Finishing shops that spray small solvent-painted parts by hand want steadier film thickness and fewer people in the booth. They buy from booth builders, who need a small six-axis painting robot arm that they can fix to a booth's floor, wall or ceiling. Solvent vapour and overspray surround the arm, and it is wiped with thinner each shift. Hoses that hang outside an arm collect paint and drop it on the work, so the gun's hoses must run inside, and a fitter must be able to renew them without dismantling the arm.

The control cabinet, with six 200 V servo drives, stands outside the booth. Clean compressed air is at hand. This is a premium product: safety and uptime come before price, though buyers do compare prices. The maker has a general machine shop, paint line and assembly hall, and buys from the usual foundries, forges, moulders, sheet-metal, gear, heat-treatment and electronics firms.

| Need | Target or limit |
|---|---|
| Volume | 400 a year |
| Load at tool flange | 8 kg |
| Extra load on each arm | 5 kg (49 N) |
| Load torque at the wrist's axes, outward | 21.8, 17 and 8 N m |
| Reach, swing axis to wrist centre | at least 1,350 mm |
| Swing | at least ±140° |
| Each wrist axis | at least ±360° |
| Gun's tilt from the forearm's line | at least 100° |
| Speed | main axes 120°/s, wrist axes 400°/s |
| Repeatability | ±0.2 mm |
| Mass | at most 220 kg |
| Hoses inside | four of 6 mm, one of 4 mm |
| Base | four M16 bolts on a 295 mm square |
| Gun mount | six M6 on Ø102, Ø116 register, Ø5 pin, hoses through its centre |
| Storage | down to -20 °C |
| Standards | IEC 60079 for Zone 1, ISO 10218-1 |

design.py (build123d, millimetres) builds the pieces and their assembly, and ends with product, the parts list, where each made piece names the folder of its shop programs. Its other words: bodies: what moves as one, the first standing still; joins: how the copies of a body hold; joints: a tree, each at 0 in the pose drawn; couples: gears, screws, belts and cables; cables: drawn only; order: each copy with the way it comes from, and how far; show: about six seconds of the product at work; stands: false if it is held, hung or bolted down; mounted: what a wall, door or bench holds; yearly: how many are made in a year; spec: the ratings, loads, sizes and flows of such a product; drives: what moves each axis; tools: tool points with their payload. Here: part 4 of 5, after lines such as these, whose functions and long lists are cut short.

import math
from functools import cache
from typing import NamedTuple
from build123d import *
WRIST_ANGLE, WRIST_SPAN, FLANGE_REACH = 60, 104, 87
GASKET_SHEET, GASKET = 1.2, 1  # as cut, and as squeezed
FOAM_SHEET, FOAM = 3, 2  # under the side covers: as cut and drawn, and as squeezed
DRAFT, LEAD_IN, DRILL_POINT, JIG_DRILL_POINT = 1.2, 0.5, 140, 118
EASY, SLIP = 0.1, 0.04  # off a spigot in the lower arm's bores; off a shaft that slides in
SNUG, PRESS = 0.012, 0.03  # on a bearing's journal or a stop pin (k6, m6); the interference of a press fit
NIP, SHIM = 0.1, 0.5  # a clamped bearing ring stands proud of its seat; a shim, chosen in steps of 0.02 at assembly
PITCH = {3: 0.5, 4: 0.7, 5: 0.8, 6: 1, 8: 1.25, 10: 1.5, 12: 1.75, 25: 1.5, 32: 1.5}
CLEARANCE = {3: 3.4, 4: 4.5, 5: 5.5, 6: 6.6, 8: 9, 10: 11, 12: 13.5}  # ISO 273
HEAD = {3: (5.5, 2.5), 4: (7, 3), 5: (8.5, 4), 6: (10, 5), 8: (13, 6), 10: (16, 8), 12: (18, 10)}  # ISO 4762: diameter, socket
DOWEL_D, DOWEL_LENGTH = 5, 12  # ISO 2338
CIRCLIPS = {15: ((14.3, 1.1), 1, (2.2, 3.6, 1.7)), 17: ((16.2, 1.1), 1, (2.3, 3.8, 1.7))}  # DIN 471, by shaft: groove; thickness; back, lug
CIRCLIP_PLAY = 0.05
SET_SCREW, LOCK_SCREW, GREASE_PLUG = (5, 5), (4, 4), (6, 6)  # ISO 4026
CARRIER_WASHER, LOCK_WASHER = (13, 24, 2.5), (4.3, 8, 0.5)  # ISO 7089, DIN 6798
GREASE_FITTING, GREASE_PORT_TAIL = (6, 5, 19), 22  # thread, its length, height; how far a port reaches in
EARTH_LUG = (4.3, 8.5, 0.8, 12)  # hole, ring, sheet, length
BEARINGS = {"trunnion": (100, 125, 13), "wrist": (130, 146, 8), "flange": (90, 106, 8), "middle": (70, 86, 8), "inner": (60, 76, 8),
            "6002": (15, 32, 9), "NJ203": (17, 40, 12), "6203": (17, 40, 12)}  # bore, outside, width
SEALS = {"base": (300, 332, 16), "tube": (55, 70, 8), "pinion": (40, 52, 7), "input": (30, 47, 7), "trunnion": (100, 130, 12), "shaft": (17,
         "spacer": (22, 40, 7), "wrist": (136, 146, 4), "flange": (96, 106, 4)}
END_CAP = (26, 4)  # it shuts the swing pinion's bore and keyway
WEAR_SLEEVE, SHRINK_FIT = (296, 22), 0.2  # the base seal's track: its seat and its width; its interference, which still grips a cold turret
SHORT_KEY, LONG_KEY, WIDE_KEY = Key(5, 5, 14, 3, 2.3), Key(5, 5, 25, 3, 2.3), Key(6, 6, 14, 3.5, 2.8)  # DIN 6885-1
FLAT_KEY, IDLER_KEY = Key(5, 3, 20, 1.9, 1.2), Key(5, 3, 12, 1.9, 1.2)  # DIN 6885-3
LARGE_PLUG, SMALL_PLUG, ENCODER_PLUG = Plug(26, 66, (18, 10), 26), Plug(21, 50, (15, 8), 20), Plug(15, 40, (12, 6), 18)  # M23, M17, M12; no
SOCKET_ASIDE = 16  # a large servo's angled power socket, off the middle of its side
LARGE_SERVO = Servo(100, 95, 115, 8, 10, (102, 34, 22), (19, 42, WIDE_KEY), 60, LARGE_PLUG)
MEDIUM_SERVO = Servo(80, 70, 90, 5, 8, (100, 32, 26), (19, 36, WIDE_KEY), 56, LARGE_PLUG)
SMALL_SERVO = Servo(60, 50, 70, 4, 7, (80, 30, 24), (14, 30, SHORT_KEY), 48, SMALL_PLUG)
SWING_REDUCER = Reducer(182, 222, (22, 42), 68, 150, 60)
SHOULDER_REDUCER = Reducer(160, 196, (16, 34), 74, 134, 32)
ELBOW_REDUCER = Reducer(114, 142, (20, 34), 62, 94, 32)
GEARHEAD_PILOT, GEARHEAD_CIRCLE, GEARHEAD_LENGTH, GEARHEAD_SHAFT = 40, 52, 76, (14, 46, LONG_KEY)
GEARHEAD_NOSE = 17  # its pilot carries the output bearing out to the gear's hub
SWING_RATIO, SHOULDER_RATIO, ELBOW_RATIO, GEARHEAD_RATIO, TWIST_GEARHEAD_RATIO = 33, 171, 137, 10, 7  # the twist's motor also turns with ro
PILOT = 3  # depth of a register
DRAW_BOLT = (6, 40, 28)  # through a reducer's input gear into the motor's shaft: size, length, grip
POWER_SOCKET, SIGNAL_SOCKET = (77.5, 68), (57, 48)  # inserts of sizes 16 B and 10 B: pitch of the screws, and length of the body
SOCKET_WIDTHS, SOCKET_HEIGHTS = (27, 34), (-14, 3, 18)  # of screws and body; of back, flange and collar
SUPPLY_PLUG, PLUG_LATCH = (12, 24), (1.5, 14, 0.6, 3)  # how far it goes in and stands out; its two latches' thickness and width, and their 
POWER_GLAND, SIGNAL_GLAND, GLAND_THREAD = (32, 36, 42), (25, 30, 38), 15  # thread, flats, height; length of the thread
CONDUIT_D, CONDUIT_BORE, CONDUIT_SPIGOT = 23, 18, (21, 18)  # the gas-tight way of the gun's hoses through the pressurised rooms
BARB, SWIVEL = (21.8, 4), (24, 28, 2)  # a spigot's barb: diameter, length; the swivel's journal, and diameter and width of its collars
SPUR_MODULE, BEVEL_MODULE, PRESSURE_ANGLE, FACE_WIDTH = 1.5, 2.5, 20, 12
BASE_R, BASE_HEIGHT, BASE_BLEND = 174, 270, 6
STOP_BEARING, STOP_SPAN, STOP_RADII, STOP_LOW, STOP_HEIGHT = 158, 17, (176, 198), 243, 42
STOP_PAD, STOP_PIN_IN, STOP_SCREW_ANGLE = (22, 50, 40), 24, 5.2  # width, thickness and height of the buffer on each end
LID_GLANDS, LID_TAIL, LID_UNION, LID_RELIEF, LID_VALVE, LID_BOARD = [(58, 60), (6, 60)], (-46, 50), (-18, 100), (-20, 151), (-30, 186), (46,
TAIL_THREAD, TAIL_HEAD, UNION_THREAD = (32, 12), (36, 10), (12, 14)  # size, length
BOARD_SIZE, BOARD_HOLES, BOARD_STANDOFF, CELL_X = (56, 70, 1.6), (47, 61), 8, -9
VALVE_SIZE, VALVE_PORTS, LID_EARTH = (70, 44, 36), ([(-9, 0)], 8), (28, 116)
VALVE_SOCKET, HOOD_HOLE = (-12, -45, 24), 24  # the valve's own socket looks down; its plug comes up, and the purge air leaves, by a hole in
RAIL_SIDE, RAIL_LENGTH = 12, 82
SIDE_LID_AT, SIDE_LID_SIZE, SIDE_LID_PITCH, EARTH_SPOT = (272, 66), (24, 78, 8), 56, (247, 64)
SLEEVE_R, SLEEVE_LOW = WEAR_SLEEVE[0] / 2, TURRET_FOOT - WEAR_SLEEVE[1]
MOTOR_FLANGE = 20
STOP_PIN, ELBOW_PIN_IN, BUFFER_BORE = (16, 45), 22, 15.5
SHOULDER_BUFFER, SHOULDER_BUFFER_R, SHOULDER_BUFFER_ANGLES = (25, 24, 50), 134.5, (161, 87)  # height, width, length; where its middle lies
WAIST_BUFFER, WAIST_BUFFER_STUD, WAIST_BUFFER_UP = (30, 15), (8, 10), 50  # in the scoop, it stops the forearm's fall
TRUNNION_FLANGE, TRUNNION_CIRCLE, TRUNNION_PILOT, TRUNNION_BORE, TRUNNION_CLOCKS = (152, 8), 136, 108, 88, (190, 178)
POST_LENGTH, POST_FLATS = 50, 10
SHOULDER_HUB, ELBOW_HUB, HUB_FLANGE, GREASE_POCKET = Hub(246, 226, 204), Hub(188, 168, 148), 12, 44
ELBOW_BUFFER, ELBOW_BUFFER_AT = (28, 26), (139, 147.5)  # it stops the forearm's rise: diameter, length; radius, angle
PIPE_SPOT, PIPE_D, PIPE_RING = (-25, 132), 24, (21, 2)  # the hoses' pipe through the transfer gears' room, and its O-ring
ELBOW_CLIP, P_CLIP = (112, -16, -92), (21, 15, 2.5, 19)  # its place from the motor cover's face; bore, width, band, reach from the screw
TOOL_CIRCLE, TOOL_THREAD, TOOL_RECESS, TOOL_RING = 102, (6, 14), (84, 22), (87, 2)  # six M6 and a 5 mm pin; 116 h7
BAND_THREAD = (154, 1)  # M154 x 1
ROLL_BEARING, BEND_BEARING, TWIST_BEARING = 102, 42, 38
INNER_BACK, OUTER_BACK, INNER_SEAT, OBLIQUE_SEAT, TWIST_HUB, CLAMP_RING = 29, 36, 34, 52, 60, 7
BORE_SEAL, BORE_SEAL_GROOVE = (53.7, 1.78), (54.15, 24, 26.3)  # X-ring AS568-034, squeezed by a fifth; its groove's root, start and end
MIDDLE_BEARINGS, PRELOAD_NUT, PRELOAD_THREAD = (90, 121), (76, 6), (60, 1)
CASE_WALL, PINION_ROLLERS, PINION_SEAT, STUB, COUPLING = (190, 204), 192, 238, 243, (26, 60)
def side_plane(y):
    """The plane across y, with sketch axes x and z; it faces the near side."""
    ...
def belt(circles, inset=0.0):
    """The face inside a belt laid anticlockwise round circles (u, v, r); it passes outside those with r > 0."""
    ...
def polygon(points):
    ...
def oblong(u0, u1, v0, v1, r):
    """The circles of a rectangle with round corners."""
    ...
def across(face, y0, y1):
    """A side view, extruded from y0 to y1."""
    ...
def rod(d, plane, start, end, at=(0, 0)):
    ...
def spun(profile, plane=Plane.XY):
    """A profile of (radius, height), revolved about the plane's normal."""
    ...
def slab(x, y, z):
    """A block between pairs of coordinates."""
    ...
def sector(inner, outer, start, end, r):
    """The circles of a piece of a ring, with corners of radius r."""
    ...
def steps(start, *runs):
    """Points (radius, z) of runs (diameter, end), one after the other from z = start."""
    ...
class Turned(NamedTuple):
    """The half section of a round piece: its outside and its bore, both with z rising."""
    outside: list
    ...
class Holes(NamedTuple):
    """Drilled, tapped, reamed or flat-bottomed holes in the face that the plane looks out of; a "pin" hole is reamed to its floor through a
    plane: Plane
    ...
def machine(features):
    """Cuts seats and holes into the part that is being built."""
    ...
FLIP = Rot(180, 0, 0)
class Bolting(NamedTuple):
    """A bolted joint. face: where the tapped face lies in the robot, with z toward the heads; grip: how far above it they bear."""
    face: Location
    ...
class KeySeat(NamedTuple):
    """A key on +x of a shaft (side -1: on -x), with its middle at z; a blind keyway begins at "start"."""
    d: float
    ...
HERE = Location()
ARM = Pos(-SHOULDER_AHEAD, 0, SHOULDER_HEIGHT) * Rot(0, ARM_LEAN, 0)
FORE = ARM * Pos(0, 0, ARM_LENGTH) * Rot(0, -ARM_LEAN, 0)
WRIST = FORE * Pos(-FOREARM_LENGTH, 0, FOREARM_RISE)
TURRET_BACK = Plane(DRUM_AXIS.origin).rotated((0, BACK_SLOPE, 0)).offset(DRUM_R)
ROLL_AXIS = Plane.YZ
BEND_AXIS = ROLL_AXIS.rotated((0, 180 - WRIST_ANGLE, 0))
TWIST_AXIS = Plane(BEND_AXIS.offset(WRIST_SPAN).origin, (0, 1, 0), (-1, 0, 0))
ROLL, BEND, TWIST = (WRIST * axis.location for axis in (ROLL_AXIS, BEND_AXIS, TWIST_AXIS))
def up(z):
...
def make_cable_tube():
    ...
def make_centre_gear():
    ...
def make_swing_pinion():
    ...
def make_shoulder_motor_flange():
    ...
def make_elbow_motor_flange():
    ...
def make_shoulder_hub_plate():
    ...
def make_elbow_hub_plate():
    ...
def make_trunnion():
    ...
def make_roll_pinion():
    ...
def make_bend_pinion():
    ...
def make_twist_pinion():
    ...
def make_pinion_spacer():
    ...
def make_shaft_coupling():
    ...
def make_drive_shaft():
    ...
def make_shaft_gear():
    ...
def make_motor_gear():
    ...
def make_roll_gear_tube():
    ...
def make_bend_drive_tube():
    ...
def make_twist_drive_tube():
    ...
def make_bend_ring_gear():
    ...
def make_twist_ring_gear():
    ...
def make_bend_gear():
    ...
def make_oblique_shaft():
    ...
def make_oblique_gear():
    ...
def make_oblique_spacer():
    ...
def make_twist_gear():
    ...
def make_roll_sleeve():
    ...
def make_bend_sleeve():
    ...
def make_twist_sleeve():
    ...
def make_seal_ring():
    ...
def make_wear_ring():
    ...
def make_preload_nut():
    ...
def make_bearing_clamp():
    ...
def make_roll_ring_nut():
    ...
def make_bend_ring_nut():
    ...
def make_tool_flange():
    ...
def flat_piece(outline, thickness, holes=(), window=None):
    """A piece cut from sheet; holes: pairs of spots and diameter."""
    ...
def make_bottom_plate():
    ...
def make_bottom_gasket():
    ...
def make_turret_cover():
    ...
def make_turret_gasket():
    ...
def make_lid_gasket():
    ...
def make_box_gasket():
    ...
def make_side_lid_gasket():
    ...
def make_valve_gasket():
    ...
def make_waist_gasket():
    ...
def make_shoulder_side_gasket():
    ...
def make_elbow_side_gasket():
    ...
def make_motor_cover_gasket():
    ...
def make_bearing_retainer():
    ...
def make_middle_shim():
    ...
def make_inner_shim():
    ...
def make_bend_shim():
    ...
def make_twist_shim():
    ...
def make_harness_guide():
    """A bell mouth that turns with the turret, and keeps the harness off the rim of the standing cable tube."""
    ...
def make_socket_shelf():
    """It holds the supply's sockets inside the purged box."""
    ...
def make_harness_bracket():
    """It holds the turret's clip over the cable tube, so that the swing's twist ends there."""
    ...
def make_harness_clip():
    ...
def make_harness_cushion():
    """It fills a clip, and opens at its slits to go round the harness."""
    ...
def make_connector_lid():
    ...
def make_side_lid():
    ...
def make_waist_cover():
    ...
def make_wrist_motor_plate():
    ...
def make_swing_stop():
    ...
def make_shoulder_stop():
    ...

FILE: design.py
RAIL_CUTS = [*BOLTS["hood 0"].tapped(RAILS_AT[0], through=RAIL_SIDE), threaded(FLIP, HERE, BOLTS["rails"].size, 10)]


def make_hood_rail():
    with BuildPart() as rail:
        Box(RAIL_SIDE, RAIL_SIDE, RAIL_LENGTH, align=(Align.CENTER, Align.CENTER, Align.MIN))
        machine(RAIL_CUTS)
    return rail.part


def make_battery_board():
    length, width, thickness = BOARD_SIZE
    return flat_piece(polygon([(-length / 2, -width / 2), (length / 2, -width / 2), (length / 2, width / 2), (-length / 2, width / 2)]), thickness, [(BOARD_SPOTS, 3.2), HOLDER_PEGS])


# ================================================================ Bought parts, to their sizes
def revolved(section, lead_in=LEAD_IN):
    with BuildPart() as part:
        revolve(section.sketch(lead_in), Axis.Z)
    return part.part


def with_socket(section, flats, depth):
    """A round part with a hexagon socket in its top."""
    with BuildPart() as part:
        revolve(section.sketch(), Axis.Z)
        with BuildSketch(Plane.XY.offset(section.outside[-1][1])):
            RegularPolygon(flats / 2, 6, major_radius=False)
        extrude(amount=-depth, mode=Mode.SUBTRACT)
    return part.part


@cache
def make_cap_screw(size, length):
    return with_socket(Turned(steps(-length, (size, 0), (HEAD[size][0], size))), HEAD[size][1], 0.55 * size)


def make_screw_plug():
    return with_socket(Turned(steps(-8, (10, 0), (14, 3))), 5, 5)


def make_set_screw(size):
    d, length = size
    return with_socket(Turned(steps(-length, (d, 0))), d / 2, 2)


def make_grease_port():
    return with_socket(Turned(steps(-GREASE_PORT_TAIL, (8, -8), (10, 0), (14, 3)), steps(-GREASE_PORT_TAIL, (4, -4), (0, 3))), 5, 5)


def with_hexagon(section, flats, height):
    """A round fitting with a hexagon on z = 0."""
    with BuildPart() as fitting:
        revolve(section.sketch(), Axis.Z)
        with BuildSketch():
            RegularPolygon(flats / 2, 6, major_radius=False)
            Circle(max(r for r, _ in section.inside) + 1, mode=Mode.SUBTRACT)
        extrude(amount=height)
    return fitting.part


def make_grease_fitting():
    d, length, height = GREASE_FITTING
    return with_hexagon(Turned(steps(-length, (d, 0), (11.5, height)), steps(-length, (3, 6), (6.2, height))), 12, 4)


def make_washer(size):
    bore, d, thickness = size
    return revolved(bush(bore, d, 0, thickness), lead_in=0)


def make_dowel():
    return revolved(Turned(steps(0, (DOWEL_D, DOWEL_LENGTH))))


def make_end_cap():
    d, width = END_CAP
    return revolved(Turned(steps(0, END_CAP), steps(0, (0, 1.2), (d - 3, width))))


def make_stop_pin():
    return revolved(Turned(steps(0, (STOP_PIN[0] + SNUG, STOP_PIN[1]))))


def make_key(size):
    with BuildPart() as key:
        with BuildSketch():
            SlotOverall(size.length, size.width)
        extrude(amount=size.height)
    return key.part


def make_circlip(d):
    (groove, _), thickness, (back, lug, hole) = CIRCLIPS[d]
    with BuildPart() as clip:
        with BuildSketch():
            with Locations((0, 0.2 * back)):
                Circle(groove / 2 + 0.8 * back)
            Rectangle(6 * hole, d, align=(Align.CENTER, Align.MAX))
            Circle(groove / 2 + lug, mode=Mode.INTERSECT)
            Circle(groove / 2, mode=Mode.SUBTRACT)
            Rectangle(2 * hole, d, align=(Align.CENTER, Align.MAX), mode=Mode.SUBTRACT)
            with Locations(*both_sides([(2 * hole, -math.sqrt((groove / 2 + lug - hole) ** 2 - 4 * hole ** 2))])):
                Circle(hole / 2, mode=Mode.SUBTRACT)
        extrude(amount=thickness)
    return clip.part


def standoff(flats, length, male, stud, female, depth):
    with BuildPart() as post:
        with BuildSketch():
            RegularPolygon(flats / 2, 6, major_radius=False)
        extrude(amount=length)
        add(rod(male, Plane.XY, -stud, 0))
        add(rod(female, Plane.XY, length - depth, length), mode=Mode.SUBTRACT)
    return post.part


COVER_POST, BOARD_POST = (POST_FLATS, POST_LENGTH, 6, 20, 5, 10), (5.5, BOARD_STANDOFF, 3, 6, 3, 6)


def make_cover_post():
    return standoff(*COVER_POST)


def make_board_standoff():
    return standoff(*BOARD_POST)


def make_bearing_ring(kind, outer):
    bore, outside, width = BEARINGS[kind]
    if width > RACE:
        land = bore + 0.32 * (outside - bore)
        return revolved(bush(land + 0.5, outside, 0, width) if outer else bush(bore, land, 0, width), lead_in=0.3 * outer)
    pitch_r, gap, race = (bore + outside) / 4, (outside - bore) / 20, (outside - bore) / 7
    track = [(pitch_r + gap, width / 2 - race + gap), (pitch_r + race, width / 2), (pitch_r + gap, width / 2 + race - gap)]
    if outer:
        return revolved(Turned(steps(0, (outside, width)), [(pitch_r + gap, 0), *track, (pitch_r + gap, width)]))
    row = [(pitch_r - gap, width / 2 - race - gap + 0.03), (pitch_r + race - 0.03, width / 2), (pitch_r - gap, width / 2 + race + gap - 0.03)]
    return revolved(Turned([(pitch_r - gap, 0), *row, (pitch_r - gap, width)], steps(0, (bore, width))))


def make_lip_seal(kind):
    bore, outside, width = SEALS[kind]
    section = [(0.93, 0), (1, 0.1), (1, 0.9), (0.93, 1), (0.72, 1), (0.72, 0.28), (0.35, 0.28), (0.45, 0.9), (0.28, 0.95), (0, 0.72), (0.22, 0.28), (0.22, 0)]
    with BuildPart() as seal:
        with BuildSketch(Plane.XZ):
            Polygon(*((bore / 2 + a * (outside - bore) / 2, b * width) for a, b in section), align=None)
        revolve(axis=Axis.Z)
    return seal.part


def keyed(section, seat, cuts=()):
    """A bought shaft with its key in it."""
    with BuildPart() as shaft:
        revolve(section.sketch(), Axis.Z)
        extrude(seat.sketch(), seat.key.height)
        machine(cuts)
    return shaft.part


def plug_nose(plug):
    """A power plug's nose is keyed by a flat, an encoder plug's by a rib."""
    d, length = plug.nose
    with BuildPart() as nose:
        with BuildSketch():
            Circle(d / 2)
            with Locations((d / 2 - 1, 0)):
                if plug is ENCODER_PLUG:
                    Rectangle(3, 3, align=(Align.MIN, Align.CENTER))
                else:
                    Rectangle(d, d, align=(Align.MIN, Align.CENTER), mode=Mode.SUBTRACT)
        extrude(amount=-length)
    return nose.part


def socket_housing(plug, depth):
    return slab(*[(-plug.socket / 2, plug.socket / 2)] * 2, (-depth, 0))


def make_cable_plug(size):
    with BuildPart() as plug:
        revolve(Turned(steps(0, (size.d, size.length))).sketch(), Axis.Z)
        add(plug_nose(size))
    return plug.part

# A servo's flange face is z = 0, its shaft points to +z, and its power socket lies on +x.
def servo_sockets(servo):
    """The faces of its socket for power and brake, and of its encoder's. An angled socket looks back along the motor."""
    stator, brake, encoder = servo.lengths
    angled = Pos((servo.frame + servo.plug.socket) / 2 + 1, 0) * FLIP
    beside = Pos(servo.encoder_d / 2 + 7, 0, -stator - brake - encoder / 2) * Rot(0, 90, 0)
    return {LARGE_SERVO: (Pos(0, -SOCKET_ASIDE, 44 - stator) * angled, Rot(0, 0, 180) * beside),
            MEDIUM_SERVO: (Pos(servo.frame / 2 + 8, 0, 16 - stator) * Rot(0, 90, 0), beside),
            SMALL_SERVO: (up(12 - stator) * angled, Pos(8, 0, -stator - brake - encoder) * FLIP)}[servo]


def make_servo_stator(servo):
    length, d = servo.lengths[0], servo.shaft[0]
    socket = servo_sockets(servo)[0]
    with BuildPart() as stator:
        with BuildSketch():
            RectangleRounded(servo.frame, servo.frame, servo.frame / 10)
        extrude(amount=-servo.flange)
        with BuildSketch():
            Rectangle(servo.frame, servo.frame)
            Rectangle(*[servo.circle - HEAD[servo.screw][0] - 1] * 2, rotation=45, mode=Mode.INTERSECT)
        extrude(amount=-length)
        revolve(Turned(steps(-2, (servo.pilot - SLIP, PILOT))).sketch(), Axis.Z)
        if servo is MEDIUM_SERVO:
            add(socket * socket_housing(servo.plug, 20))
        else:
            add([rod(servo.plug.socket, Plane(socket), -20, 0), socket * Pos(-servo.plug.socket / 2, 0) * socket_housing(servo.plug, 20)])  # an angled socket on its foot
        add(socket * plug_nose(servo.plug), mode=Mode.SUBTRACT)
        add([rod(d + 1.1, Plane.XY, -length, PILOT), rod(servo.frame / 2 + 1, Plane.XY, 12 - length, -14)], mode=Mode.SUBTRACT)
        machine([Holes(Plane.XY, servo_spots(servo), CLEARANCE[servo.screw], servo.flange, "flat")])
    return stator.part


def shaft_hole(servo):
    """The tapped hole in the end of its shaft."""
    return Bolting(up(servo.shaft[1]), [(0, 0)], *DRAW_BOLT).tapped()


def make_servo_rotor(servo):
    (stator, brake, _), (d, length, key) = servo.lengths, servo.shaft
    runs = (8, -stator - brake), (d + 1, -stator - 9), (0.7 * servo.frame, -stator - 5), (d + 1, 12.1 - stator), (servo.frame / 2, -14.1), (d + 1, PILOT + 2), (d, length)
    return keyed(Turned(steps(-stator - brake - 10, *runs)), KeySeat(d, key, length - 10), shaft_hole(servo))


def make_servo_brake(servo):
    (stator, brake, _), bore = servo.lengths, servo.shaft[0] + 2
    return revolved(Turned(steps(-stator - brake, (servo.frame - 6, -stator)), steps(-stator - brake, (bore, -stator - 9.2), (0.7 * servo.frame + 2, -stator - 4.8), (bore, -stator))))


def make_servo_encoder(servo):
    back, socket = -sum(servo.lengths[:2]), servo_sockets(servo)[1]
    with BuildPart() as encoder:
        revolve(Turned(steps(back - servo.lengths[2], (servo.encoder_d, back))).sketch(), Axis.Z)
        add(socket * socket_housing(ENCODER_PLUG, 10))
        add(socket * plug_nose(ENCODER_PLUG), mode=Mode.SUBTRACT)
        add(rod(9, Plane.XY, back - 11, back), mode=Mode.SUBTRACT)
    return encoder.part


# A cycloidal reducer's carrier face is z = 0, and its motor lies toward +z.
def pin_ring(reducer):
    """Where the case reaches in between the carrier's two main bearings: diameter, from, to."""
    return reducer.carrier_d - 12, 16, reducer.length - 20


def make_reducer_case(joint, reducer, place):
    ring_d, start, end = pin_ring(reducer)
    with BuildPart() as case:
        revolve(Turned(steps(PILOT + 2, (reducer.pilot - SLIP, reducer.flange[0]), (reducer.flange_d, reducer.flange[1]), (reducer.pilot - SLIP, reducer.length)),
                       steps(PILOT + 2, (reducer.carrier_d + 1, start), (ring_d, end), (reducer.carrier_d + 1, reducer.length))).sketch(), Axis.Z)
        machine(BOLTS[f"{joint} reducer"].passing(place) + (BOLTS[f"{joint} flange"].tapped(place) if f"{joint} flange" in BOLTS else []))
    return case.part


def make_reducer_carrier(joint, reducer, place):
    ring_d, start, end = pin_ring(reducer)
    back = reducer.length - PILOT - 1
    bore = [(reducer.bore, 50), (SUN_D + 6.1, back)] if reducer is SWING_REDUCER else [(reducer.bore, back)]
    with BuildPart() as carrier:
        revolve(Turned(steps(0, (reducer.carrier_d - SLIP, start - 0.05), (ring_d - 0.1, end + 0.05), (reducer.carrier_d, back)), steps(0, *bore)).sketch(), Axis.Z)
        machine(BOLTS[f"{joint} carrier"].tapped(place))
    return carrier.part


def make_reducer_input(reducer, servo):
    d, length, key = servo.shaft
    face = reducer.length + MOTOR_FLANGE
    tip, mouth = face - length - DRAW_BOLT[2], face - PILOT - 2.5
    with BuildPart() as shaft:
        revolve(Turned(steps(tip, (18, face - length - 5), (SEALS["input"][0], mouth)), steps(tip, (CLEARANCE[DRAW_BOLT[0]], face - length), (d, mouth))).sketch(), Axis.Z)
        add(slab((0, d / 2 + key.in_hub), (-key.width / 2, key.width / 2), (face - length, face)), mode=Mode.SUBTRACT)
    return shaft.part


def make_swing_reducer_sun():
    return keyed(Turned(steps(50.1, (SUN_D + 6, CENTRE_GEAR_Z), (SUN_D + PRESS, SUN_BEARING_Z + RACE)), steps(50.1, (SEALS["tube"][0] + 2, SUN_BEARING_Z + RACE))), SUN_KEY)


# A planetary reducer's output face is z = 0, and its shaft points to +z.
def make_gearhead_case():
    frame = SMALL_SERVO.frame
    with BuildPart() as case:
        revolve(Turned(steps(-GEARHEAD_LENGTH + 4, (frame - 1, 0), (GEARHEAD_PILOT - SLIP, GEARHEAD_NOSE))).sketch(), Axis.Z)
        with BuildSketch(Plane.XY.offset(-GEARHEAD_LENGTH)):
            RectangleRounded(frame, frame, frame / 10)
        extrude(amount=16)
        add(spun([(0, -GEARHEAD_LENGTH), *steps(-GEARHEAD_LENGTH, (SMALL_SERVO.pilot, PILOT + 1 - GEARHEAD_LENGTH), (28.1, -40), (42.1, -16), (17.1, GEARHEAD_NOSE)), (0, GEARHEAD_NOSE)]), mode=Mode.SUBTRACT)
        machine(BOLTS["gearhead 0"].tapped(GEARHEADS_AT[0]) + BOLTS["wrist motor 0"].tapped(GEARHEADS_AT[0]))
    return case.part


def make_gearhead_output():
    d, length, key = GEARHEAD_SHAFT
    return keyed(Turned(steps(-39.9, (42, -16.1), (17, MOTOR_GEAR.section.outside[0][1]), (d, length))), KeySeat(d, key, length - 1.5 - key.length / 2))


def make_gearhead_input():
    d, length, key = SMALL_SERVO.shaft
    start = PILOT + 2 - GEARHEAD_LENGTH
    with BuildPart() as hub:
        revolve(Turned(steps(start, (28, -40.1)), steps(start, (d, length + 1 - GEARHEAD_LENGTH), (0, -40.1))).sketch(), Axis.Z)
        add(slab((0, d / 2 + key.in_hub), (-key.width / 2, key.width / 2), (start, length - GEARHEAD_LENGTH)), mode=Mode.SUBTRACT)
    return hub.part


def socket_mouth(size):
    """The outline in which a supply plug goes into its socket; a notch keys it."""
    width, length = SOCKET_WIDTHS[1] - 4, size[1] - 4
    with BuildSketch() as mouth:
        RectangleRounded(width, length, 2)
        with Locations((0, length / 2)):
            Rectangle(4, 4, mode=Mode.SUBTRACT)
    return mouth.sketch


def make_harness_socket(size):
    (pitch, length), width, (back, flange, height) = size, SOCKET_WIDTHS[1], SOCKET_HEIGHTS
    with BuildPart() as socket:
        with BuildSketch():
            RectangleRounded(width, pitch + 7, 2)
            with Locations(*socket_spots(size)):
                Circle(CLEARANCE[3] / 2, mode=Mode.SUBTRACT)
        extrude(amount=flange)
        with BuildSketch(Plane.XY.offset(back)):
            RectangleRounded(width, length, 2)
        extrude(amount=height - back)
        extrude(up(height) * socket_mouth(size), -SUPPLY_PLUG[0], mode=Mode.SUBTRACT)
        add([up(height) * latch for latch in plug_latches()], mode=Mode.SUBTRACT)
    return socket.part


def plug_latches():
    """A springy arm on each long side of a supply plug; its barb drops into a notch in the socket."""
    (nose, height), side, (thickness, width, barb, ramp) = SUPPLY_PLUG, SOCKET_WIDTHS[1] / 2, PLUG_LATCH
    inner, outer = side + LEAD_IN, side + LEAD_IN + thickness
    arm = polygon([(side, height), (side, height - 6), (inner, height - 6), (inner, ramp - nose), (side - barb, ramp - nose), (inner, -nose), (outer, -nose), (outer, height)])
    return [Rot(0, 0, turn) * across(arm, -width / 2, width / 2) for turn in (0, 180)]


def make_supply_plug(size):
    with BuildPart() as plug:
        with BuildSketch():
            RectangleRounded(SOCKET_WIDTHS[1], size[1], 2)
        extrude(amount=SUPPLY_PLUG[1])
        extrude(socket_mouth(size), -SUPPLY_PLUG[0])
        add(plug_latches())
    return plug.part


def make_gland(size):
    d, flats, height = size
    with BuildPart() as gland:
        revolve(Turned(steps(-GLAND_THREAD, (d, 0), (flats - 3, height))).sketch(), Axis.Z)
        with BuildSketch(Plane.XY, Plane.XY.offset(height - 14)):
            RegularPolygon(flats / 2, 6, major_radius=False)
        extrude(amount=10)
    return gland.part


def make_hose_union():
    d, length = UNION_THREAD
    return with_hexagon(Turned(steps(-length, (d, 0), (13, 20)), steps(-length, (6.2, 20))), 17, 6)


def make_relief_valve():
    d, length = UNION_THREAD
    return with_hexagon(Turned(steps(-length, (d, 0), (16, 30)), steps(-length, (8, 20), (0, 30))), 17, 6)


def make_hose_tail():
    (d, length), (flats, height) = TAIL_THREAD, TAIL_HEAD
    return with_hexagon(bush(SWIVEL[0], d, -length, height), flats, height)


def make_hose_swivel():
    """The hose tail's spigot, which turns in it on a seal, so that the joints can't wring the conduit."""
    journal, collar, width = SWIVEL
    outer = -width - TAIL_THREAD[1] - TAIL_HEAD[1]
    return revolved(Turned([*steps(outer - width, (collar, outer), (journal - SLIP, -width), (collar, 0)), *barbed(0)], steps(outer - width, (CONDUIT_BORE, CONDUIT_SPIGOT[1]))))


def make_conduit_cuff():
    """The conduit's plain end, under its ear clamp."""
    bore, length = CONDUIT_SPIGOT
    with BuildPart() as cuff:
        revolve(Turned(steps(0, (CONDUIT_D, 5), (CONDUIT_D + 2, 12), (CONDUIT_D, length)), steps(0, (bore, length))).sketch(0), Axis.Z)
        add(slab((-3, 3), (CONDUIT_D / 2, CONDUIT_D / 2 + 4), (5, 12)))
    return cuff.part


def make_p_clip():
    bore, width, band, reach = P_CLIP
    with BuildPart() as clip:
        with BuildSketch(Plane.XZ):
            with Locations((-reach, 0)):
                Rectangle(reach + 7, band, align=Align.MIN)
            with Locations((-reach, bore / 2 + band)):
                Circle(bore / 2 + band)
                Circle(bore / 2, mode=Mode.SUBTRACT)
        extrude(amount=width / 2, both=True)
        machine(BOLTS["elbow clip"].passing(ELBOW_CLIP_AT))
    return clip.part


def make_purge_valve():
    length, width, height = VALVE_SIZE
    with BuildPart() as valve:
        Box(length, width, BOLTS["valve"].grip - GASKET, align=(Align.CENTER, Align.CENTER, Align.MIN))
        Box(width, width, height, align=(Align.CENTER, Align.CENTER, Align.MIN))
        add([rod(20, Plane.XY, 0, height + 24, (-11, 0)), rod(18, Plane.XY, 0, height + 14, (11, 0))])  # coil and pressure switch
        socket = Pos(VALVE_SOCKET) * Rot(90, 0, 0)
        add(rod(ENCODER_PLUG.socket, Plane(socket), VALVE_SOCKET[1], 0))
        add(socket * plug_nose(ENCODER_PLUG), mode=Mode.SUBTRACT)
        machine([Holes(Plane(FLIP), BOLTS["valve"].spots, CLEARANCE[4], BOLTS["valve"].grip), Holes(Plane(FLIP), VALVE_PORTS[0][:1], VALVE_PORTS[1], 20)])
    return valve.part


def make_wear_sleeve():
    (seat, width), r = WEAR_SLEEVE, SEALS["base"][0] / 2
    return revolved(Turned([(r - 1, 0), (r, 3), (r, width)], steps(0, (seat - SHRINK_FIT, width))))


def make_bore_seal():
    """An X-ring, on the root of its groove."""
    (root, start, end), cord = BORE_SEAL_GROOVE, BORE_SEAL[1]
    with BuildPart() as ring:
        with BuildSketch(Plane.XZ):
            with Locations(((root + cord) / 2, (start + end) / 2)):
                Rectangle(0.7 * cord, 0.7 * cord)
                with GridLocations(0.6 * cord, 0.6 * cord, 2, 2):
                    Circle(0.2 * cord)
        revolve(axis=Axis.Z)
    return ring.part


def make_swing_buffer():
    """A piece of a ring, so that its end meets the base's dog almost squarely."""
    with BuildPart() as pad:
        extrude(belt(sector(*STOP_RADII, -STOP_PAD_SPAN / 2, STOP_PAD_SPAN / 2, 2)), STOP_PAD[2], (0, 0, 1))
    return pad.part


def make_earth_washer():
    return flat_piece(belt(oblong(-9, 9, -10, 10, 2)), BOLTS["earth"].grip, [([(0, 0)], CLEARANCE[6])])


def make_earth_lug():
    hole, ring, sheet, length = EARTH_LUG
    with BuildPart() as lug:
        with BuildSketch():
            Circle(ring / 2)
            Rectangle(length - 4, 3.4, align=(Align.MIN, Align.CENTER))
            Circle(hole / 2, mode=Mode.SUBTRACT)
        extrude(amount=sheet)
        add(spun(bush(2.4, 4, -5, 0).points(0), Plane(LUG_MOUTH)))
    return lug.part


def make_shoulder_buffer():
    """It stops the loaded arm from full speed, 300 J, in 22 mm and with about 35 kN; it is renewed after such a crash."""
    screw = BOLTS["shoulder buffer 0"]
    with BuildPart() as buffer:
        Box(*SHOULDER_BUFFER, align=(Align.CENTER, Align.CENTER, Align.MIN))
        fillet(buffer.edges().filter_by(Axis.Z), 2)
        machine(screw.passing(screw.face, sink=SHOULDER_BUFFER[2] - screw.grip))
    return buffer.part


def make_waist_buffer():
    return revolved(Turned(steps(-WAIST_BUFFER_STUD[1], (WAIST_BUFFER_STUD[0], 0), WAIST_BUFFER)))


def make_elbow_buffer():
    d, length = ELBOW_BUFFER
    return revolved(Turned([*steps(0, (d, length - 3)), (d / 2 - 3, length)], steps(0, (BUFFER_BORE, STOP_PIN[1] - ELBOW_PIN_IN), (0, length))))


def make_o_ring(size):
    with BuildPart() as ring:
        Torus(sum(size) / 2, size[1] / 2)
    return ring.part


# ================================================================ Small parts: where each lies, and what it sits in and on
PINIONS = ["Roll pinion-1", "Bend pinion-1", "Twist pinion-1"]
ROLL_NUT_AT, BEND_NUT_AT = ROLL * up(ROLL_BEARING), BEND * up(BEND_BEARING + RACE) * FLIP
BEARINGS_AT = {
    "trunnion": [(neck * up(SEALS["trunnion"][2] + 1), host, f"Trunnion-{k + 1}") for k, (neck, host) in enumerate(zip(NECKS_AT, ("Turret-1", "Elbow housing-1")))],
    "wrist": [(ROLL_NUT_AT, "Wrist gear case-1", "Roll body-1"), (BEND_NUT_AT, "Roll body-1", "Bend body-1")],
    "flange": [(TWIST * up(TWIST_BEARING), "Bend body-1", "Twist gear-1")],
    "middle": [(SWING_REDUCER_AT * up(SUN_BEARING_Z), "Swing gear case-1", "Swing reducer sun-1"), *((ROLL * up(z), "Roll gear tube-1", "Bend drive tube-1") for z in MIDDLE_BEARINGS)],
    "inner": [(ROLL * up(INNER_BEARINGS[0]), "Bend drive tube-1", "Twist drive tube-1"), (ROLL * up(INNER_BEARINGS[1]), "Bend ring gear-1", "Twist drive tube-1"),
              *((BEND * up(z), "Bend gear-1", "Oblique shaft-1") for z in (INNER_SEAT, OBLIQUE_SEAT))],
    "6002": [(shaft * up(NOSE - BEARINGS["6002"][2]), "Forearm-1", f"Drive shaft-{k + 1}") for k, shaft in enumerate(SHAFTS)],
    "NJ203": [(shaft * up(PINION_ROLLERS), "Wrist gear case-1", pinion) for shaft, pinion in zip(SHAFTS, PINIONS)],
    "6203": [(shaft * up(PINION_SEAT - BEARINGS["6203"][2]), "Wrist gear case-1", pinion) for shaft, pinion in zip(SHAFTS, PINIONS)]}
SEALS_AT = {
    "base": [(up(BASE_HEIGHT) * FLIP, "Base-1")],
    "tube": [(SWING_CASE_AT * up(SWING_CASE_ROOF + RACE + 11) * FLIP, "Swing gear case-1")],
    "pinion": [(SWING_MOTOR_AT * up(PILOT + 3), "Swing gear case-1")],
    "input": [(motor * up(PILOT + 3), host) for motor, host in ((SHOULDER_MOTOR_AT, "Shoulder motor flange-1"), (ELBOW_MOTOR_AT, "Elbow motor flange-1"))],
    "trunnion": [(neck, host) for neck, (_, host, _) in zip(NECKS_AT, BEARINGS_AT["trunnion"])],
    "shaft": [(shaft * up(NOSE - SHAFT_SEAL_FLOOR), "Forearm-1") for shaft in SHAFTS],
    "case": [(ROLL * up(CASE_WALL[1] - 2) * FLIP, "Wrist gear case-1")],
    "spacer": [(place * FLIP, host) for place, host, _ in BEARINGS_AT["6203"]],
    "wrist": [(nut * up(-1.5 - SEALS["wrist"][2]), host) for nut, host in ((ROLL_NUT_AT, "Roll ring nut-1"), (BEND_NUT_AT, "Bend ring nut-1"))],
    "flange": [(TWIST * up(TWIST_FACE + 2 + SEALS["flange"][2]) * FLIP, "Bearing clamp-1")]}
KEYS_AT = {
    FLAT_KEY: [(ROLL * seat.floor().location, host) for seats, host in ((BEND_KEYS, "Bend drive tube-1"), (TWIST_KEYS, "Twist drive tube-1")) for seat in seats],
    IDLER_KEY: [(BEND * seat.floor().location, "Oblique shaft-1") for seat in OBLIQUE_KEYS],
    LONG_KEY: [(shaft * seat.floor().location, PINIONS[k] if seat is STUB_KEY else f"Drive shaft-{k + 1}") for k, shaft in enumerate(SHAFTS) for seat in (STUB_KEY, FRONT_KEY, REAR_KEY)]}
INNER_SHIMS_AT = [(ROLL * up(INNER_SEAT - SHIM), "Twist drive tube-1"), *((BEND * up(z), "Oblique shaft-1") for z in (INNER_SEAT - SHIM, OBLIQUE_SEAT + RACE))]
MIDDLE_SHIMS_AT = [(ROLL * up(MIDDLE_BEARINGS[0] - SHIM), "Bend drive tube-1"), (SWING_REDUCER_AT * up(CENTRE_HUB[1]), "Centre gear-1")]
WEAR_RINGS_AT = [(ROLL_NUT_AT, "Roll body-1"), (BEND_NUT_AT, "Bend body-1")]
LOCK_SCREWS_AT = [(ROLL_NUT_AT * LOCK_SCREW_AT, "Roll ring nut-1"), (BEND_NUT_AT * LOCK_SCREW_AT, "Bend ring nut-1")]
SCREW_PLUGS_AT = [(BASE_PLUG_AT, "Base-1"), *((place * up(HUB_FLANGE), "Lower arm-1") for place in HUBS_AT)]
GREASE_PORTS_AT = list(zip([*TURRET_PORTS_AT, BASE_PORT_AT, ELBOW_PORT_AT], ("Turret-1", "Turret-1", "Base-1", "Elbow housing-1")))
GREASE_FITTINGS_AT = [(place, host) for place, (_, host) in zip(FITTINGS_AT.values(), GREASE_PORTS_AT)]
GREASE_PLUGS_AT = [(place * up(-1), f"{name}-1") for name, sites in GREASE_PLUGS.items() for place, _ in sites]
SET_SCREWS_AT = [(SWING_PINION_AT * PINION_SCREW_AT, "Swing pinion-1"), *((place * MOTOR_GEAR_SCREW_AT, f"Motor gear-{k + 1}") for k, place in enumerate(OUTPUTS_AT))]
STOP_PINS_AT = [(ELBOW_BUFFER_PLACE * up(-ELBOW_PIN_IN), "Elbow housing-1"), (STOP_SEAT * Pos(STOP_R, 0, -STOP_PIN_IN), "Turret-1")]
LOCK_WASHERS_AT = list(EARTH_STUDS.values())  # under the lugs, where their teeth bite the seat
EARTH_LUGS_AT = [(place * up(LOCK_WASHER[2]), host) for place, host in LOCK_WASHERS_AT]
GUARDS_AT = [WRIST, WRIST * Pos(TWIST_AXIS.origin) * Rot(0, 180, 0)]
BORE_SEALS_AT = [(place * axis.location, f"Bore guard-{k + 1}") for k, place in enumerate(GUARDS_AT) for axis in (ROLL_AXIS, BEND_AXIS)]
SERVOS = [("Large servo", 1, LARGE_SERVO, SWING_MOTOR_AT), ("Large servo", 2, LARGE_SERVO, SHOULDER_MOTOR_AT), ("Medium servo", 1, MEDIUM_SERVO, ELBOW_MOTOR_AT),
          *(("Small servo", k + 1, SMALL_SERVO, place) for k, place in enumerate(WRIST_MOTORS_AT))]
MOTOR_PLUGS = [(place * socket, f"{name} {part}-{k}", plug) for name, k, servo, place in SERVOS
               for socket, part, plug in zip(servo_sockets(servo), ("stator", "encoder"), (servo.plug, ENCODER_PLUG))]
PLUGS_AT = {kind: [(place, host) for place, host, plug in MOTOR_PLUGS if plug is kind] for kind in (LARGE_PLUG, SMALL_PLUG, ENCODER_PLUG)}
DOWELS_AT = [(joint.face * Pos(u, v, -DOWEL_LENGTH / 2), name) for name, joint in BOLTS.items() for u, v in joint.dowels]


def screws_at(size, length):
    """The place and the joint of every screw of one size."""
    return [(place, name) for name, joint in BOLTS.items() if (joint.size, joint.length) == (size, length) for place in joint.places()]


def at_each(places, piece):
    return [(place if isinstance(place, Location) else place[0]) * piece for place in places]


if __name__ == "__main__":
    assembly = Compound(children=[
        HERE * make_base(),  # Base-1
        FLOOR_AT * make_bottom_gasket(),  # Bottom gasket-1
        FLOOR_AT * up(GASKET) * make_bottom_plate(),  # Bottom plate-1
        TUBE_AT * make_cable_tube(),  # Cable tube-1
        STOP_AT * make_swing_stop(),  # Swing stop-1
        *at_each(STOP_PADS_AT, make_swing_buffer()),  # Swing buffer
        BOLTS["box"].face * make_box_gasket(),  # Box gasket-1
        HERE * make_connection_box(),  # Connection box-1
        LID_AT * up(-GASKET) * make_lid_gasket(),  # Lid gasket-1
        LID_AT * make_connector_lid(),  # Connector lid-1
        HERE * make_valve_hood(),  # Valve hood-1
        SIDE_LID * make_side_lid_gasket(),  # Side lid gasket-1
        SIDE_LID * up(GASKET) * make_side_lid(),  # Side lid-1
        BOARD_AT * make_battery_board(),  # Battery board-1
        VALVE_AT * make_valve_gasket(),  # Valve gasket-1
        VALVE_AT * up(GASKET) * make_purge_valve(),  # Purge valve-1
        BOLTS["earth"].face * Pos(EARTH_SPOT) * make_earth_washer(),  # Earth washer-1
        *at_each(RAILS_AT, make_hood_rail()),  # Hood rail
        SOCKETS_AT[0] * make_harness_socket(POWER_SOCKET),  # Power socket-1
        SOCKETS_AT[1] * make_harness_socket(SIGNAL_SOCKET),  # Signal socket-1
        SHELF_AT * make_socket_shelf(),  # Socket shelf-1
        SUPPLY_PLUGS_AT[0] * make_supply_plug(POWER_SOCKET),  # Power plug-1
        SUPPLY_PLUGS_AT[1] * make_supply_plug(SIGNAL_SOCKET),  # Signal plug-1
        GLANDS_AT[0] * make_gland(POWER_GLAND),  # Power gland-1
        GLANDS_AT[1] * make_gland(SIGNAL_GLAND),  # Signal gland-1
        LID_OUT * Pos(LID_UNION) * make_hose_union(),  # Hose union-1
        TAIL_AT * make_hose_tail(),  # Hose tail-1
        CUFFS_AT[0] * make_hose_swivel(),  # Hose swivel-1
        LID_OUT * Pos(LID_RELIEF) * make_relief_valve(),  # Relief valve-1
        *at_each(CUFFS_AT, make_conduit_cuff()),  # Conduit cuff
        *at_each([BOARD_AT * Pos(u, v, -BOARD_STANDOFF) for u, v in BOARD_SPOTS], make_board_standoff()),  # Board standoff
        HERE * make_turret(),  # Turret-1
        up(SLEEVE_LOW) * make_wear_sleeve(),  # Wear sleeve-1
        BRACKET_AT * make_harness_bracket(),  # Harness bracket-1
        GUIDE_AT * make_harness_guide(),  # Harness guide-1
        TURRET_BACK.location * make_turret_gasket(),  # Turret gasket-1
        TURRET_BACK.location * up(GASKET) * make_turret_cover(),  # Turret cover-1
        SWING_CASE_AT * make_swing_gear_case(),  # Swing gear case-1
        SWING_REDUCER_AT * make_centre_gear(),  # Centre gear-1
        SWING_PINION_AT * make_swing_pinion(),  # Swing pinion-1
        SWING_PINION_AT * up(PINION_NOSE) * make_end_cap(),  # End cap-1
        SWING_REDUCER_AT * make_swing_reducer_sun(),  # Swing reducer sun-1
        SHOULDER_FLANGE_AT * make_shoulder_motor_flange(),  # Shoulder motor flange-1
        *at_each(SHOULDER_BUFFERS_AT, make_shoulder_buffer()),  # Shoulder buffer
        ARM * make_lower_arm(),  # Lower arm-1
        COVERS_AT[0] * make_shoulder_side_cover(),  # Shoulder side cover-1
        RIMS_AT[0] * up(FOAM - FOAM_SHEET) * make_shoulder_side_gasket(),  # Shoulder side gasket-1
        COVERS_AT[0] * make_shoulder_hub_cover(),  # Shoulder hub cover-1
        HUBS_AT[0] * make_shoulder_hub_plate(),  # Shoulder hub plate-1
        COVERS_AT[1] * make_elbow_side_cover(),  # Elbow side cover-1
        RIMS_AT[1] * up(FOAM - FOAM_SHEET) * make_elbow_side_gasket(),  # Elbow side gasket-1
        COVERS_AT[1] * make_elbow_hub_cover(),  # Elbow hub cover-1
        HUBS_AT[1] * make_elbow_hub_plate(),  # Elbow hub plate-1

        *at_each(TRUNNIONS_AT, make_trunnion()),  # Trunnion
        *at_each([place * Pos(u, v, TRUNNION_FLANGE[1]) for place in TRUNNIONS_AT for u, v in POST_SPOTS], make_cover_post()),  # Cover post
        *at_each(CLIPS_AT, make_harness_clip()),  # Harness clip
        *at_each([place * side_plane(CUSHION_THICKNESS / 2).location for place in CLIPS_AT], make_harness_cushion()),  # Harness cushion
        SHOULDER_STOP_AT * make_shoulder_stop(),  # Shoulder stop-1
        WAIST_AT * make_waist_gasket(),  # Waist gasket-1
        WAIST_AT * up(GASKET) * make_waist_cover(),  # Waist cover-1
        WAIST_BUFFER_AT * up(0.25) * make_waist_buffer(),  # Waist buffer-1
        FORE * make_elbow_housing(),  # Elbow housing-1
        MOTOR_COVER_SEAT * make_motor_cover_gasket(),  # Motor cover gasket-1
        MOTOR_COVER_SEAT * up(GASKET) * make_motor_cover(),  # Motor cover-1
        ELBOW_FLANGE_AT * make_elbow_motor_flange(),  # Elbow motor flange-1
        ELBOW_BUFFER_PLACE * make_elbow_buffer(),  # Elbow buffer-1
        PLATE_AT * make_wrist_motor_plate(),  # Wrist motor plate-1
        PIPE_AT * make_hose_pipe(),  # Hose pipe-1
        PIPE_AT * up(PIPE_RING_Z) * make_o_ring(PIPE_RING),  # Pipe ring-1
        ELBOW_CLIP_AT * make_p_clip(),  # P-clip-1
        FORE * make_forearm(),  # Forearm-1
        WRIST * make_wrist_gear_case(),  # Wrist gear case-1
        ROLL * up(PINION_SEAT) * make_bearing_retainer(),  # Bearing retainer-1
        SHAFTS[0] * make_roll_pinion(),  # Roll pinion-1
        SHAFTS[1] * make_bend_pinion(),  # Bend pinion-1
        SHAFTS[2] * make_twist_pinion(),  # Twist pinion-1
        *at_each(SHAFTS, make_pinion_spacer()),  # Pinion spacer
        *at_each(SHAFTS, make_shaft_coupling()),  # Shaft coupling
        *at_each(SHAFTS, make_drive_shaft()),  # Drive shaft
        *at_each(SHAFTS, make_shaft_gear()),  # Shaft gear
        *at_each(OUTPUTS_AT, make_motor_gear()),  # Motor gear
        BEND * make_roll_body(),  # Roll body-1
        ROLL_NUT_AT * make_roll_ring_nut(),  # Roll ring nut-1
        ROLL * make_roll_gear_tube(),  # Roll gear tube-1
        ROLL * make_bend_drive_tube(),  # Bend drive tube-1
        ROLL * make_bend_ring_gear(),  # Bend ring gear-1
        ROLL * make_twist_drive_tube(),  # Twist drive tube-1
        ROLL * make_twist_ring_gear(),  # Twist ring gear-1
        ROLL * make_preload_nut(),  # Preload nut-1
        *at_each(MIDDLE_SHIMS_AT, make_middle_shim()),  # Middle shim
        *at_each(INNER_SHIMS_AT, make_inner_shim()),  # Inner shim
        *at_each(WEAR_RINGS_AT, make_wear_ring()),  # Wear ring
        ROLL * make_roll_sleeve(),  # Roll sleeve-1
        WRIST * make_bend_body(),  # Bend body-1
        BEND_NUT_AT * make_bend_ring_nut(),  # Bend ring nut-1
        BEND * make_bend_gear(),  # Bend gear-1
        BEND * up(BEND_BEARING - SHIM) * make_bend_shim(),  # Bend shim-1
        BEND * make_oblique_shaft(),  # Oblique shaft-1
        BEND * make_oblique_spacer(),  # Oblique spacer-1
        BEND * make_bend_sleeve(),  # Bend sleeve-1
        IDLER_BEVEL_AT * make_oblique_gear(),  # Oblique gear-1
        TWIST * make_twist_gear(),  # Twist gear-1
        TWIST * up(TWIST_BEARING - SHIM) * make_twist_shim(),  # Twist shim-1
        TWIST * make_twist_sleeve(),  # Twist sleeve-1
        *at_each(GUARDS_AT, make_bore_guard()),  # Bore guard
        *at_each(BORE_SEALS_AT, make_bore_seal()),  # Bore seal
        TWIST * make_seal_ring(),  # Seal ring-1
        TWIST * make_bearing_clamp(),  # Bearing clamp-1
        TWIST * make_tool_flange(),  # Tool flange-1
        TWIST * up(FLANGE_REACH - 0.5) * make_o_ring(TOOL_RING),  # Tool ring-1
        SWING_REDUCER_AT * make_reducer_case("swing", SWING_REDUCER, SWING_REDUCER_AT),  # Swing reducer case-1
        SWING_REDUCER_AT * make_reducer_carrier("swing", SWING_REDUCER, SWING_REDUCER_AT),  # Swing reducer carrier-1
        SHOULDER_REDUCER_AT * make_reducer_case("shoulder", SHOULDER_REDUCER, SHOULDER_REDUCER_AT),  # Shoulder reducer case-1
        SHOULDER_REDUCER_AT * make_reducer_carrier("shoulder", SHOULDER_REDUCER, SHOULDER_REDUCER_AT),  # Shoulder reducer carrier-1
        SHOULDER_REDUCER_AT * make_reducer_input(SHOULDER_REDUCER, LARGE_SERVO),  # Shoulder reducer input-1
        ELBOW_REDUCER_AT * make_reducer_case("elbow", ELBOW_REDUCER, ELBOW_REDUCER_AT),  # Elbow reducer case-1
        ELBOW_REDUCER_AT * make_reducer_carrier("elbow", ELBOW_REDUCER, ELBOW_REDUCER_AT),  # Elbow reducer carrier-1
        ELBOW_REDUCER_AT * make_reducer_input(ELBOW_REDUCER, MEDIUM_SERVO),  # Elbow reducer input-1
        *at_each(GEARHEADS_AT[:2], make_gearhead_case()),  # Gearhead case
        *at_each(OUTPUTS_AT[:2], make_gearhead_output()),  # Gearhead output
        *at_each(GEARHEADS_AT[:2], make_gearhead_input()),  # Gearhead input
        *at_each(GEARHEADS_AT[2:], make_gearhead_case()),  # Fast gearhead case
        *at_each(OUTPUTS_AT[2:], make_gearhead_output()),  # Fast gearhead output
        *at_each(GEARHEADS_AT[2:], make_gearhead_input()),  # Fast gearhead input
        *at_each([SWING_MOTOR_AT, SHOULDER_MOTOR_AT], make_servo_stator(LARGE_SERVO)),  # Large servo stator
        *at_each([SWING_ROTOR_AT, SHOULDER_MOTOR_AT], make_servo_rotor(LARGE_SERVO)),  # Large servo rotor
        *at_each([SWING_MOTOR_AT, SHOULDER_MOTOR_AT], make_servo_brake(LARGE_SERVO)),  # Large servo brake
        *at_each([SWING_MOTOR_AT, SHOULDER_MOTOR_AT], make_servo_encoder(LARGE_SERVO)),  # Large servo encoder
        *at_each([ELBOW_MOTOR_AT], make_servo_stator(MEDIUM_SERVO)),  # Medium servo stator
        *at_each([ELBOW_MOTOR_AT], make_servo_rotor(MEDIUM_SERVO)),  # Medium servo rotor
        *at_each([ELBOW_MOTOR_AT], make_servo_brake(MEDIUM_SERVO)),  # Medium servo brake
        *at_each([ELBOW_MOTOR_AT], make_servo_encoder(MEDIUM_SERVO)),  # Medium servo encoder
        *at_each(WRIST_MOTORS_AT, make_servo_stator(SMALL_SERVO)),  # Small servo stator
        *at_each(WRIST_MOTORS_AT, make_servo_rotor(SMALL_SERVO)),  # Small servo rotor
        *at_each(WRIST_MOTORS_AT, make_servo_brake(SMALL_SERVO)),  # Small servo brake
        *at_each(WRIST_MOTORS_AT, make_servo_encoder(SMALL_SERVO)),  # Small servo encoder
        *at_each(PLUGS_AT[LARGE_PLUG], make_cable_plug(LARGE_PLUG)),  # Large power plug
        *at_each(PLUGS_AT[SMALL_PLUG], make_cable_plug(SMALL_PLUG)),  # Small power plug
        *at_each(PLUGS_AT[ENCODER_PLUG], make_cable_plug(ENCODER_PLUG)),  # Cable plug
        *at_each(BEARINGS_AT["trunnion"], make_bearing_ring("trunnion", outer=True)),  # Trunnion bearing outer ring
        *at_each(BEARINGS_AT["trunnion"], make_bearing_ring("trunnion", outer=False)),  # Trunnion bearing inner ring
        *at_each(BEARINGS_AT["wrist"], make_bearing_ring("wrist", outer=True)),  # Wrist bearing outer ring
        *at_each(BEARINGS_AT["wrist"], make_bearing_ring("wrist", outer=False)),  # Wrist bearing inner ring
        *at_each(BEARINGS_AT["flange"], make_bearing_ring("flange", outer=True)),  # Flange bearing outer ring
        *at_each(BEARINGS_AT["flange"], make_bearing_ring("flange", outer=False)),  # Flange bearing inner ring
        *at_each(BEARINGS_AT["middle"], make_bearing_ring("middle", outer=True)),  # Middle bearing outer ring
        *at_each(BEARINGS_AT["middle"], make_bearing_ring("middle", outer=False)),  # Middle bearing inner ring
        *at_each(BEARINGS_AT["inner"], make_bearing_ring("inner", outer=True)),  # Inner bearing outer ring
        *at_each(BEARINGS_AT["inner"], make_bearing_ring("inner", outer=False)),  # Inner bearing inner ring
        *at_each(BEARINGS_AT["6002"], make_bearing_ring("6002", outer=True)),  # Shaft bearing outer ring
        *at_each(BEARINGS_AT["6002"], make_bearing_ring("6002", outer=False)),  # Shaft bearing inner ring
        *at_each(BEARINGS_AT["NJ203"], make_bearing_ring("NJ203", outer=True)),  # Pinion bearing outer ring
        *at_each(BEARINGS_AT["NJ203"], make_bearing_ring("NJ203", outer=False)),  # Pinion bearing inner ring
        *at_each(BEARINGS_AT["6203"], make_bearing_ring("6203", outer=True)),  # Locating bearing outer ring
        *at_each(BEARINGS_AT["6203"], make_bearing_ring("6203", outer=False)),  # Locating bearing inner ring
        *at_each(SEALS_AT["base"], make_lip_seal("base")),  # Base seal
        *at_each(SEALS_AT["tube"], make_lip_seal("tube")),  # Tube seal
        *at_each(SEALS_AT["pinion"], make_lip_seal("pinion")),  # Pinion seal
        *at_each(SEALS_AT["input"], make_lip_seal("input")),  # Input seal
        *at_each(SEALS_AT["trunnion"], make_lip_seal("trunnion")),  # Trunnion seal
        *at_each(SEALS_AT["shaft"], make_lip_seal("shaft")),  # Shaft seal
        *at_each(SEALS_AT["case"], make_lip_seal("case")),  # Case seal
        *at_each(SEALS_AT["spacer"], make_lip_seal("spacer")),  # Spacer seal
        *at_each(SEALS_AT["wrist"], make_lip_seal("wrist")),  # Wrist seal
        *at_each(SEALS_AT["flange"], make_lip_seal("flange")),  # Flange seal
        *at_each(KEYS_AT[FLAT_KEY], make_key(FLAT_KEY)),  # Flat key
        *at_each(KEYS_AT[IDLER_KEY], make_key(IDLER_KEY)),  # Idler key
        *at_each(KEYS_AT[LONG_KEY], make_key(LONG_KEY)),  # Key 5 mm
        *at_each([shaft * up(TRANSFER + FACE_WIDTH + CIRCLIP_PLAY) for shaft in SHAFTS], make_circlip(15)),  # Circlip 15 mm
        *at_each([shaft * up(PINION_SEAT + CIRCLIP_PLAY) for shaft in SHAFTS], make_circlip(17)),  # Circlip 17 mm
        *at_each(SCREW_PLUGS_AT, make_screw_plug()),  # Screw plug
        *at_each(GREASE_PORTS_AT, make_grease_port()),  # Grease port
        *at_each(GREASE_FITTINGS_AT, make_grease_fitting()),  # Grease fitting
        *at_each(GREASE_PLUGS_AT, make_set_screw(GREASE_PLUG)),  # Grease plug
        *at_each(DOWELS_AT, make_dowel()),  # Dowel
        *at_each(STOP_PINS_AT, make_stop_pin()),  # Stop pin
        *at_each(SET_SCREWS_AT, make_set_screw(SET_SCREW)),  # Set screw
        *at_each(LOCK_SCREWS_AT, make_set_screw(LOCK_SCREW)),  # Lock screw
        *at_each(EARTH_LUGS_AT, make_earth_lug()),  # Earth lug
        *at_each([place * FLIP for place in BOLTS["swing carrier"].places()], make_washer(CARRIER_WASHER)),  # Carrier washer
        *at_each(LOCK_WASHERS_AT, make_washer(LOCK_WASHER)),  # Lock washer
        *at_each(screws_at(3, 6), make_cap_screw(3, 6)),  # Cap screw M3x6
        *at_each(screws_at(4, 8), make_cap_screw(4, 8)),  # Cap screw M4x8
        *at_each(screws_at(4, 12), make_cap_screw(4, 12)),  # Cap screw M4x12
        *at_each(screws_at(4, 16), make_cap_screw(4, 16)),  # Cap screw M4x16
        *at_each(screws_at(4, 30), make_cap_screw(4, 30)),  # Cap screw M4x30
        *at_each(screws_at(5, 10), make_cap_screw(5, 10)),  # Cap screw M5x10
        *at_each(screws_at(5, 12), make_cap_screw(5, 12)),  # Cap screw M5x12
        *at_each(screws_at(5, 16), make_cap_screw(5, 16)),  # Cap screw M5x16
        *at_each(screws_at(6, 12), make_cap_screw(6, 12)),  # Cap screw M6x12
        *at_each(screws_at(6, 16), make_cap_screw(6, 16)),  # Cap screw M6x16
        *at_each(screws_at(6, 20), make_cap_screw(6, 20)),  # Cap screw M6x20
        *at_each(screws_at(6, 25), make_cap_screw(6, 25)),  # Cap screw M6x25
        *at_each(screws_at(6, 30), make_cap_screw(6, 30)),  # Cap screw M6x30
        *at_each(screws_at(6, 40), make_cap_screw(6, 40)),  # Cap screw M6x40
        *at_each(screws_at(8, 20), make_cap_screw(8, 20)),  # Cap screw M8x20
        *at_each(screws_at(8, 25), make_cap_screw(8, 25)),  # Cap screw M8x25
        *at_each(screws_at(8, 30), make_cap_screw(8, 30)),  # Cap screw M8x30
        *at_each(screws_at(8, 35), make_cap_screw(8, 35)),  # Cap screw M8x35
        *at_each(screws_at(10, 30), make_cap_screw(10, 30)),  # Cap screw M10x30
        *at_each(screws_at(10, 35), make_cap_screw(10, 35)),  # Cap screw M10x35
        *at_each(screws_at(10, 50), make_cap_screw(10, 50)),  # Cap screw M10x50
        *at_each(screws_at(12, 35), make_cap_screw(12, 35)),  # Cap screw M12x35
        *at_each(screws_at(12, 40), make_cap_screw(12, 40)),  # Cap screw M12x40
    ])


# ================================================================ The product
WHITE, CAST, GEAR_STEEL = "#eeeee6 paint", "aluminium A356", "case-hardening steel 16MnCr5"  # the foundry treats the castings to T6 and impregnates them
MADE = [
    (CAST, WHITE, ["Base", "Connection box", "Valve hood", "Turret", "Lower arm", "Shoulder side cover", "Elbow side cover", "Shoulder hub cover", "Elbow hub cover",
                   "Elbow housing", "Motor cover", "Forearm", "Wrist gear case"]),
    (CAST, "#aaa4ae aluminium", ["Roll body", "Bend body"]),
    ("ductile iron", "cast iron", ["Swing gear case", "Shoulder hub plate", "Elbow hub plate"]),
    ("mild steel S235", WHITE, ["Bottom plate", "Turret cover"]),
    ("aluminium 6061-T6", WHITE, ["Connector lid", "Side lid", "Waist cover"]),
    ("aluminium 6061-T6", "aluminium", ["Shoulder motor flange", "Elbow motor flange", "Wrist motor plate", "Hood rail", "Bearing clamp"]),
    ("steel C45", WHITE, ["Shoulder stop"]),
    ("steel C45", "zinc steel", ["Swing stop"]),
    ("steel C45", "steel", ["Cable tube", "Trunnion", "Pinion spacer", "Shaft coupling", "Drive shaft", "Preload nut", "Oblique spacer"]),
    ("stainless steel 420", "stainless steel", ["Seal ring", "Wear ring"]),
    (GEAR_STEEL, "steel", ["Centre gear", "Swing pinion", "Roll pinion", "Bend pinion", "Twist pinion", "Shaft gear", "Motor gear", "Roll gear tube", "Bend drive tube", "Twist drive tube",
                           "Bend ring gear", "Twist ring gear", "Bend gear", "Oblique shaft", "Oblique gear", "Twist gear"]),
    ("stainless steel 303", "polished stainless steel", ["Roll ring nut", "Bend ring nut", "Tool flange"]),
    ("stainless steel 304", "stainless steel", ["Bearing retainer", "Harness clip", "Harness bracket", "Middle shim", "Inner shim", "Bend shim", "Twist shim", "Hose pipe", "Socket shelf"]),
    ("acetal (POM)", "black plastic", ["Roll sleeve", "Bend sleeve", "Twist sleeve", "Bore guard", "Harness guide"]),
    ("rubber FKM", "light grey rubber", ["Bottom gasket", "Turret gasket", "Lid gasket", "Waist gasket", "Motor cover gasket", "Box gasket", "Side lid gasket", "Valve gasket"]),
    ("foam", "light grey rubber", ["Shoulder side gasket", "Elbow side gasket"]),  # closed-cell, self-adhesive, and soft enough for the covers' stiff tails to squeeze it
    ("rubber NBR", "black rubber", ["Harness cushion"]),
    ("FR4", "green plastic", ["Battery board"])]
BEARING_NAMES = {
    "trunnion": ("Trunnion bearing", "deep groove ball bearing 61820-2RS, 100 x 125 x 13"), "wrist": ("Wrist bearing", "crossed roller bearing 130 x 146 x 8, slim"),
    "flange": ("Flange bearing", "crossed roller bearing 90 x 106 x 8, slim"), "middle": ("Middle bearing", "thin section bearing 70 x 86 x 8, angular"),
    "inner": ("Inner bearing", "thin section bearing 60 x 76 x 8, angular"),
    "6002": ("Shaft bearing", "BEARING 6002"), "NJ203": ("Pinion bearing", "cylindrical roller bearing NJ 203, 17 x 40 x 12"), "6203": ("Locating bearing", "deep groove ball bearing 6203-2RS, 17 x 40 x 12")}
KEY_NAMES = {FLAT_KEY: ("Flat key", "low parallel key DIN 6885-3 A"), IDLER_KEY: ("Idler key", "low parallel key DIN 6885-3 A"), LONG_KEY: ("Key 5 mm", "parallel key DIN6885 A")}
PLUG_NAMES = {LARGE_PLUG: ("Large power plug", "M23 servo power plug, 3 poles, earth and brake, 630 V 30 A"), SMALL_PLUG: ("Small power plug", "M17 servo power plug, 3 poles, earth and brake, 630 V 14 A"),
              ENCODER_PLUG: ("Cable plug", "M12 encoder plug, 8 poles, A-coded, 30 V 2 A")}
SERVO_PARTS, REDUCER_PARTS = ("stator", "rotor", "brake", "encoder"), ("case", "carrier", "input")
SERVO_DATA = {"Large servo": ("2 kW, 6.4 N m", (4000, 1550, 1000, 150)), "Medium servo": ("1 kW, 3.2 N m", (2000, 950, 550, 120)), "Small servo": ("400 W, 1.27 N m, to 6000 rpm", (850, 380, 300, 80))}
REDUCER_DATA = {"swing": (SWING_REDUCER_AT, f"hollow cycloidal reducer, {SWING_RATIO} to 1, 490 N m", (6200, 6700, 600)),
                "shoulder": (SHOULDER_REDUCER_AT, f"cycloidal reducer, {SHOULDER_RATIO} to 1, 784 N m", (4300, 5000, 220)),
                "elbow": (ELBOW_REDUCER_AT, f"cycloidal reducer, {ELBOW_RATIO} to 1, 343 N m", (2300, 2300, 190))}


def point(place):
    return list(place.position)


def way(place):
    return list(Plane(place).z_dir)


def thread(male, d, start, end, pitch=None):
    return {"male": male, "d": d, "pitch": pitch or PITCH[d], "from": point(start), "to": point(end)}


def threads_of(holes):
    return [thread(False, h.d, h.plane.location * Pos(u, v), h.plane.location * Pos(u, v, -h.depth)) for h in holes for u, v in h.spots]


def tapped_in(place, *joints):
    """The tapped holes of a bought unit."""
    return threads_of(BOLTS[joint].tapped(place)[0] for joint in joints if joint in BOLTS)


def bought(name, material, finish, **more):
    return {"bought": name, "material": material, "finish": finish, **more}


def male_thread(d, length):
    return [thread(True, d, HERE, up(-length))]


def post_threads(_, length, male, stud, female, depth):
    return [thread(True, male, HERE, up(-stud)), thread(False, female, up(length), up(length - depth))]


def band_thread(male, axis, start, end):
    return [thread(male, BAND_THREAD[0], axis.offset(start).location, axis.offset(end).location, BAND_THREAD[1])]


PIECES = {
    **{name: {"folder": name.lower().replace(" ", "_"), "material": material, "finish": finish} for material, finish, names in MADE for name in names},
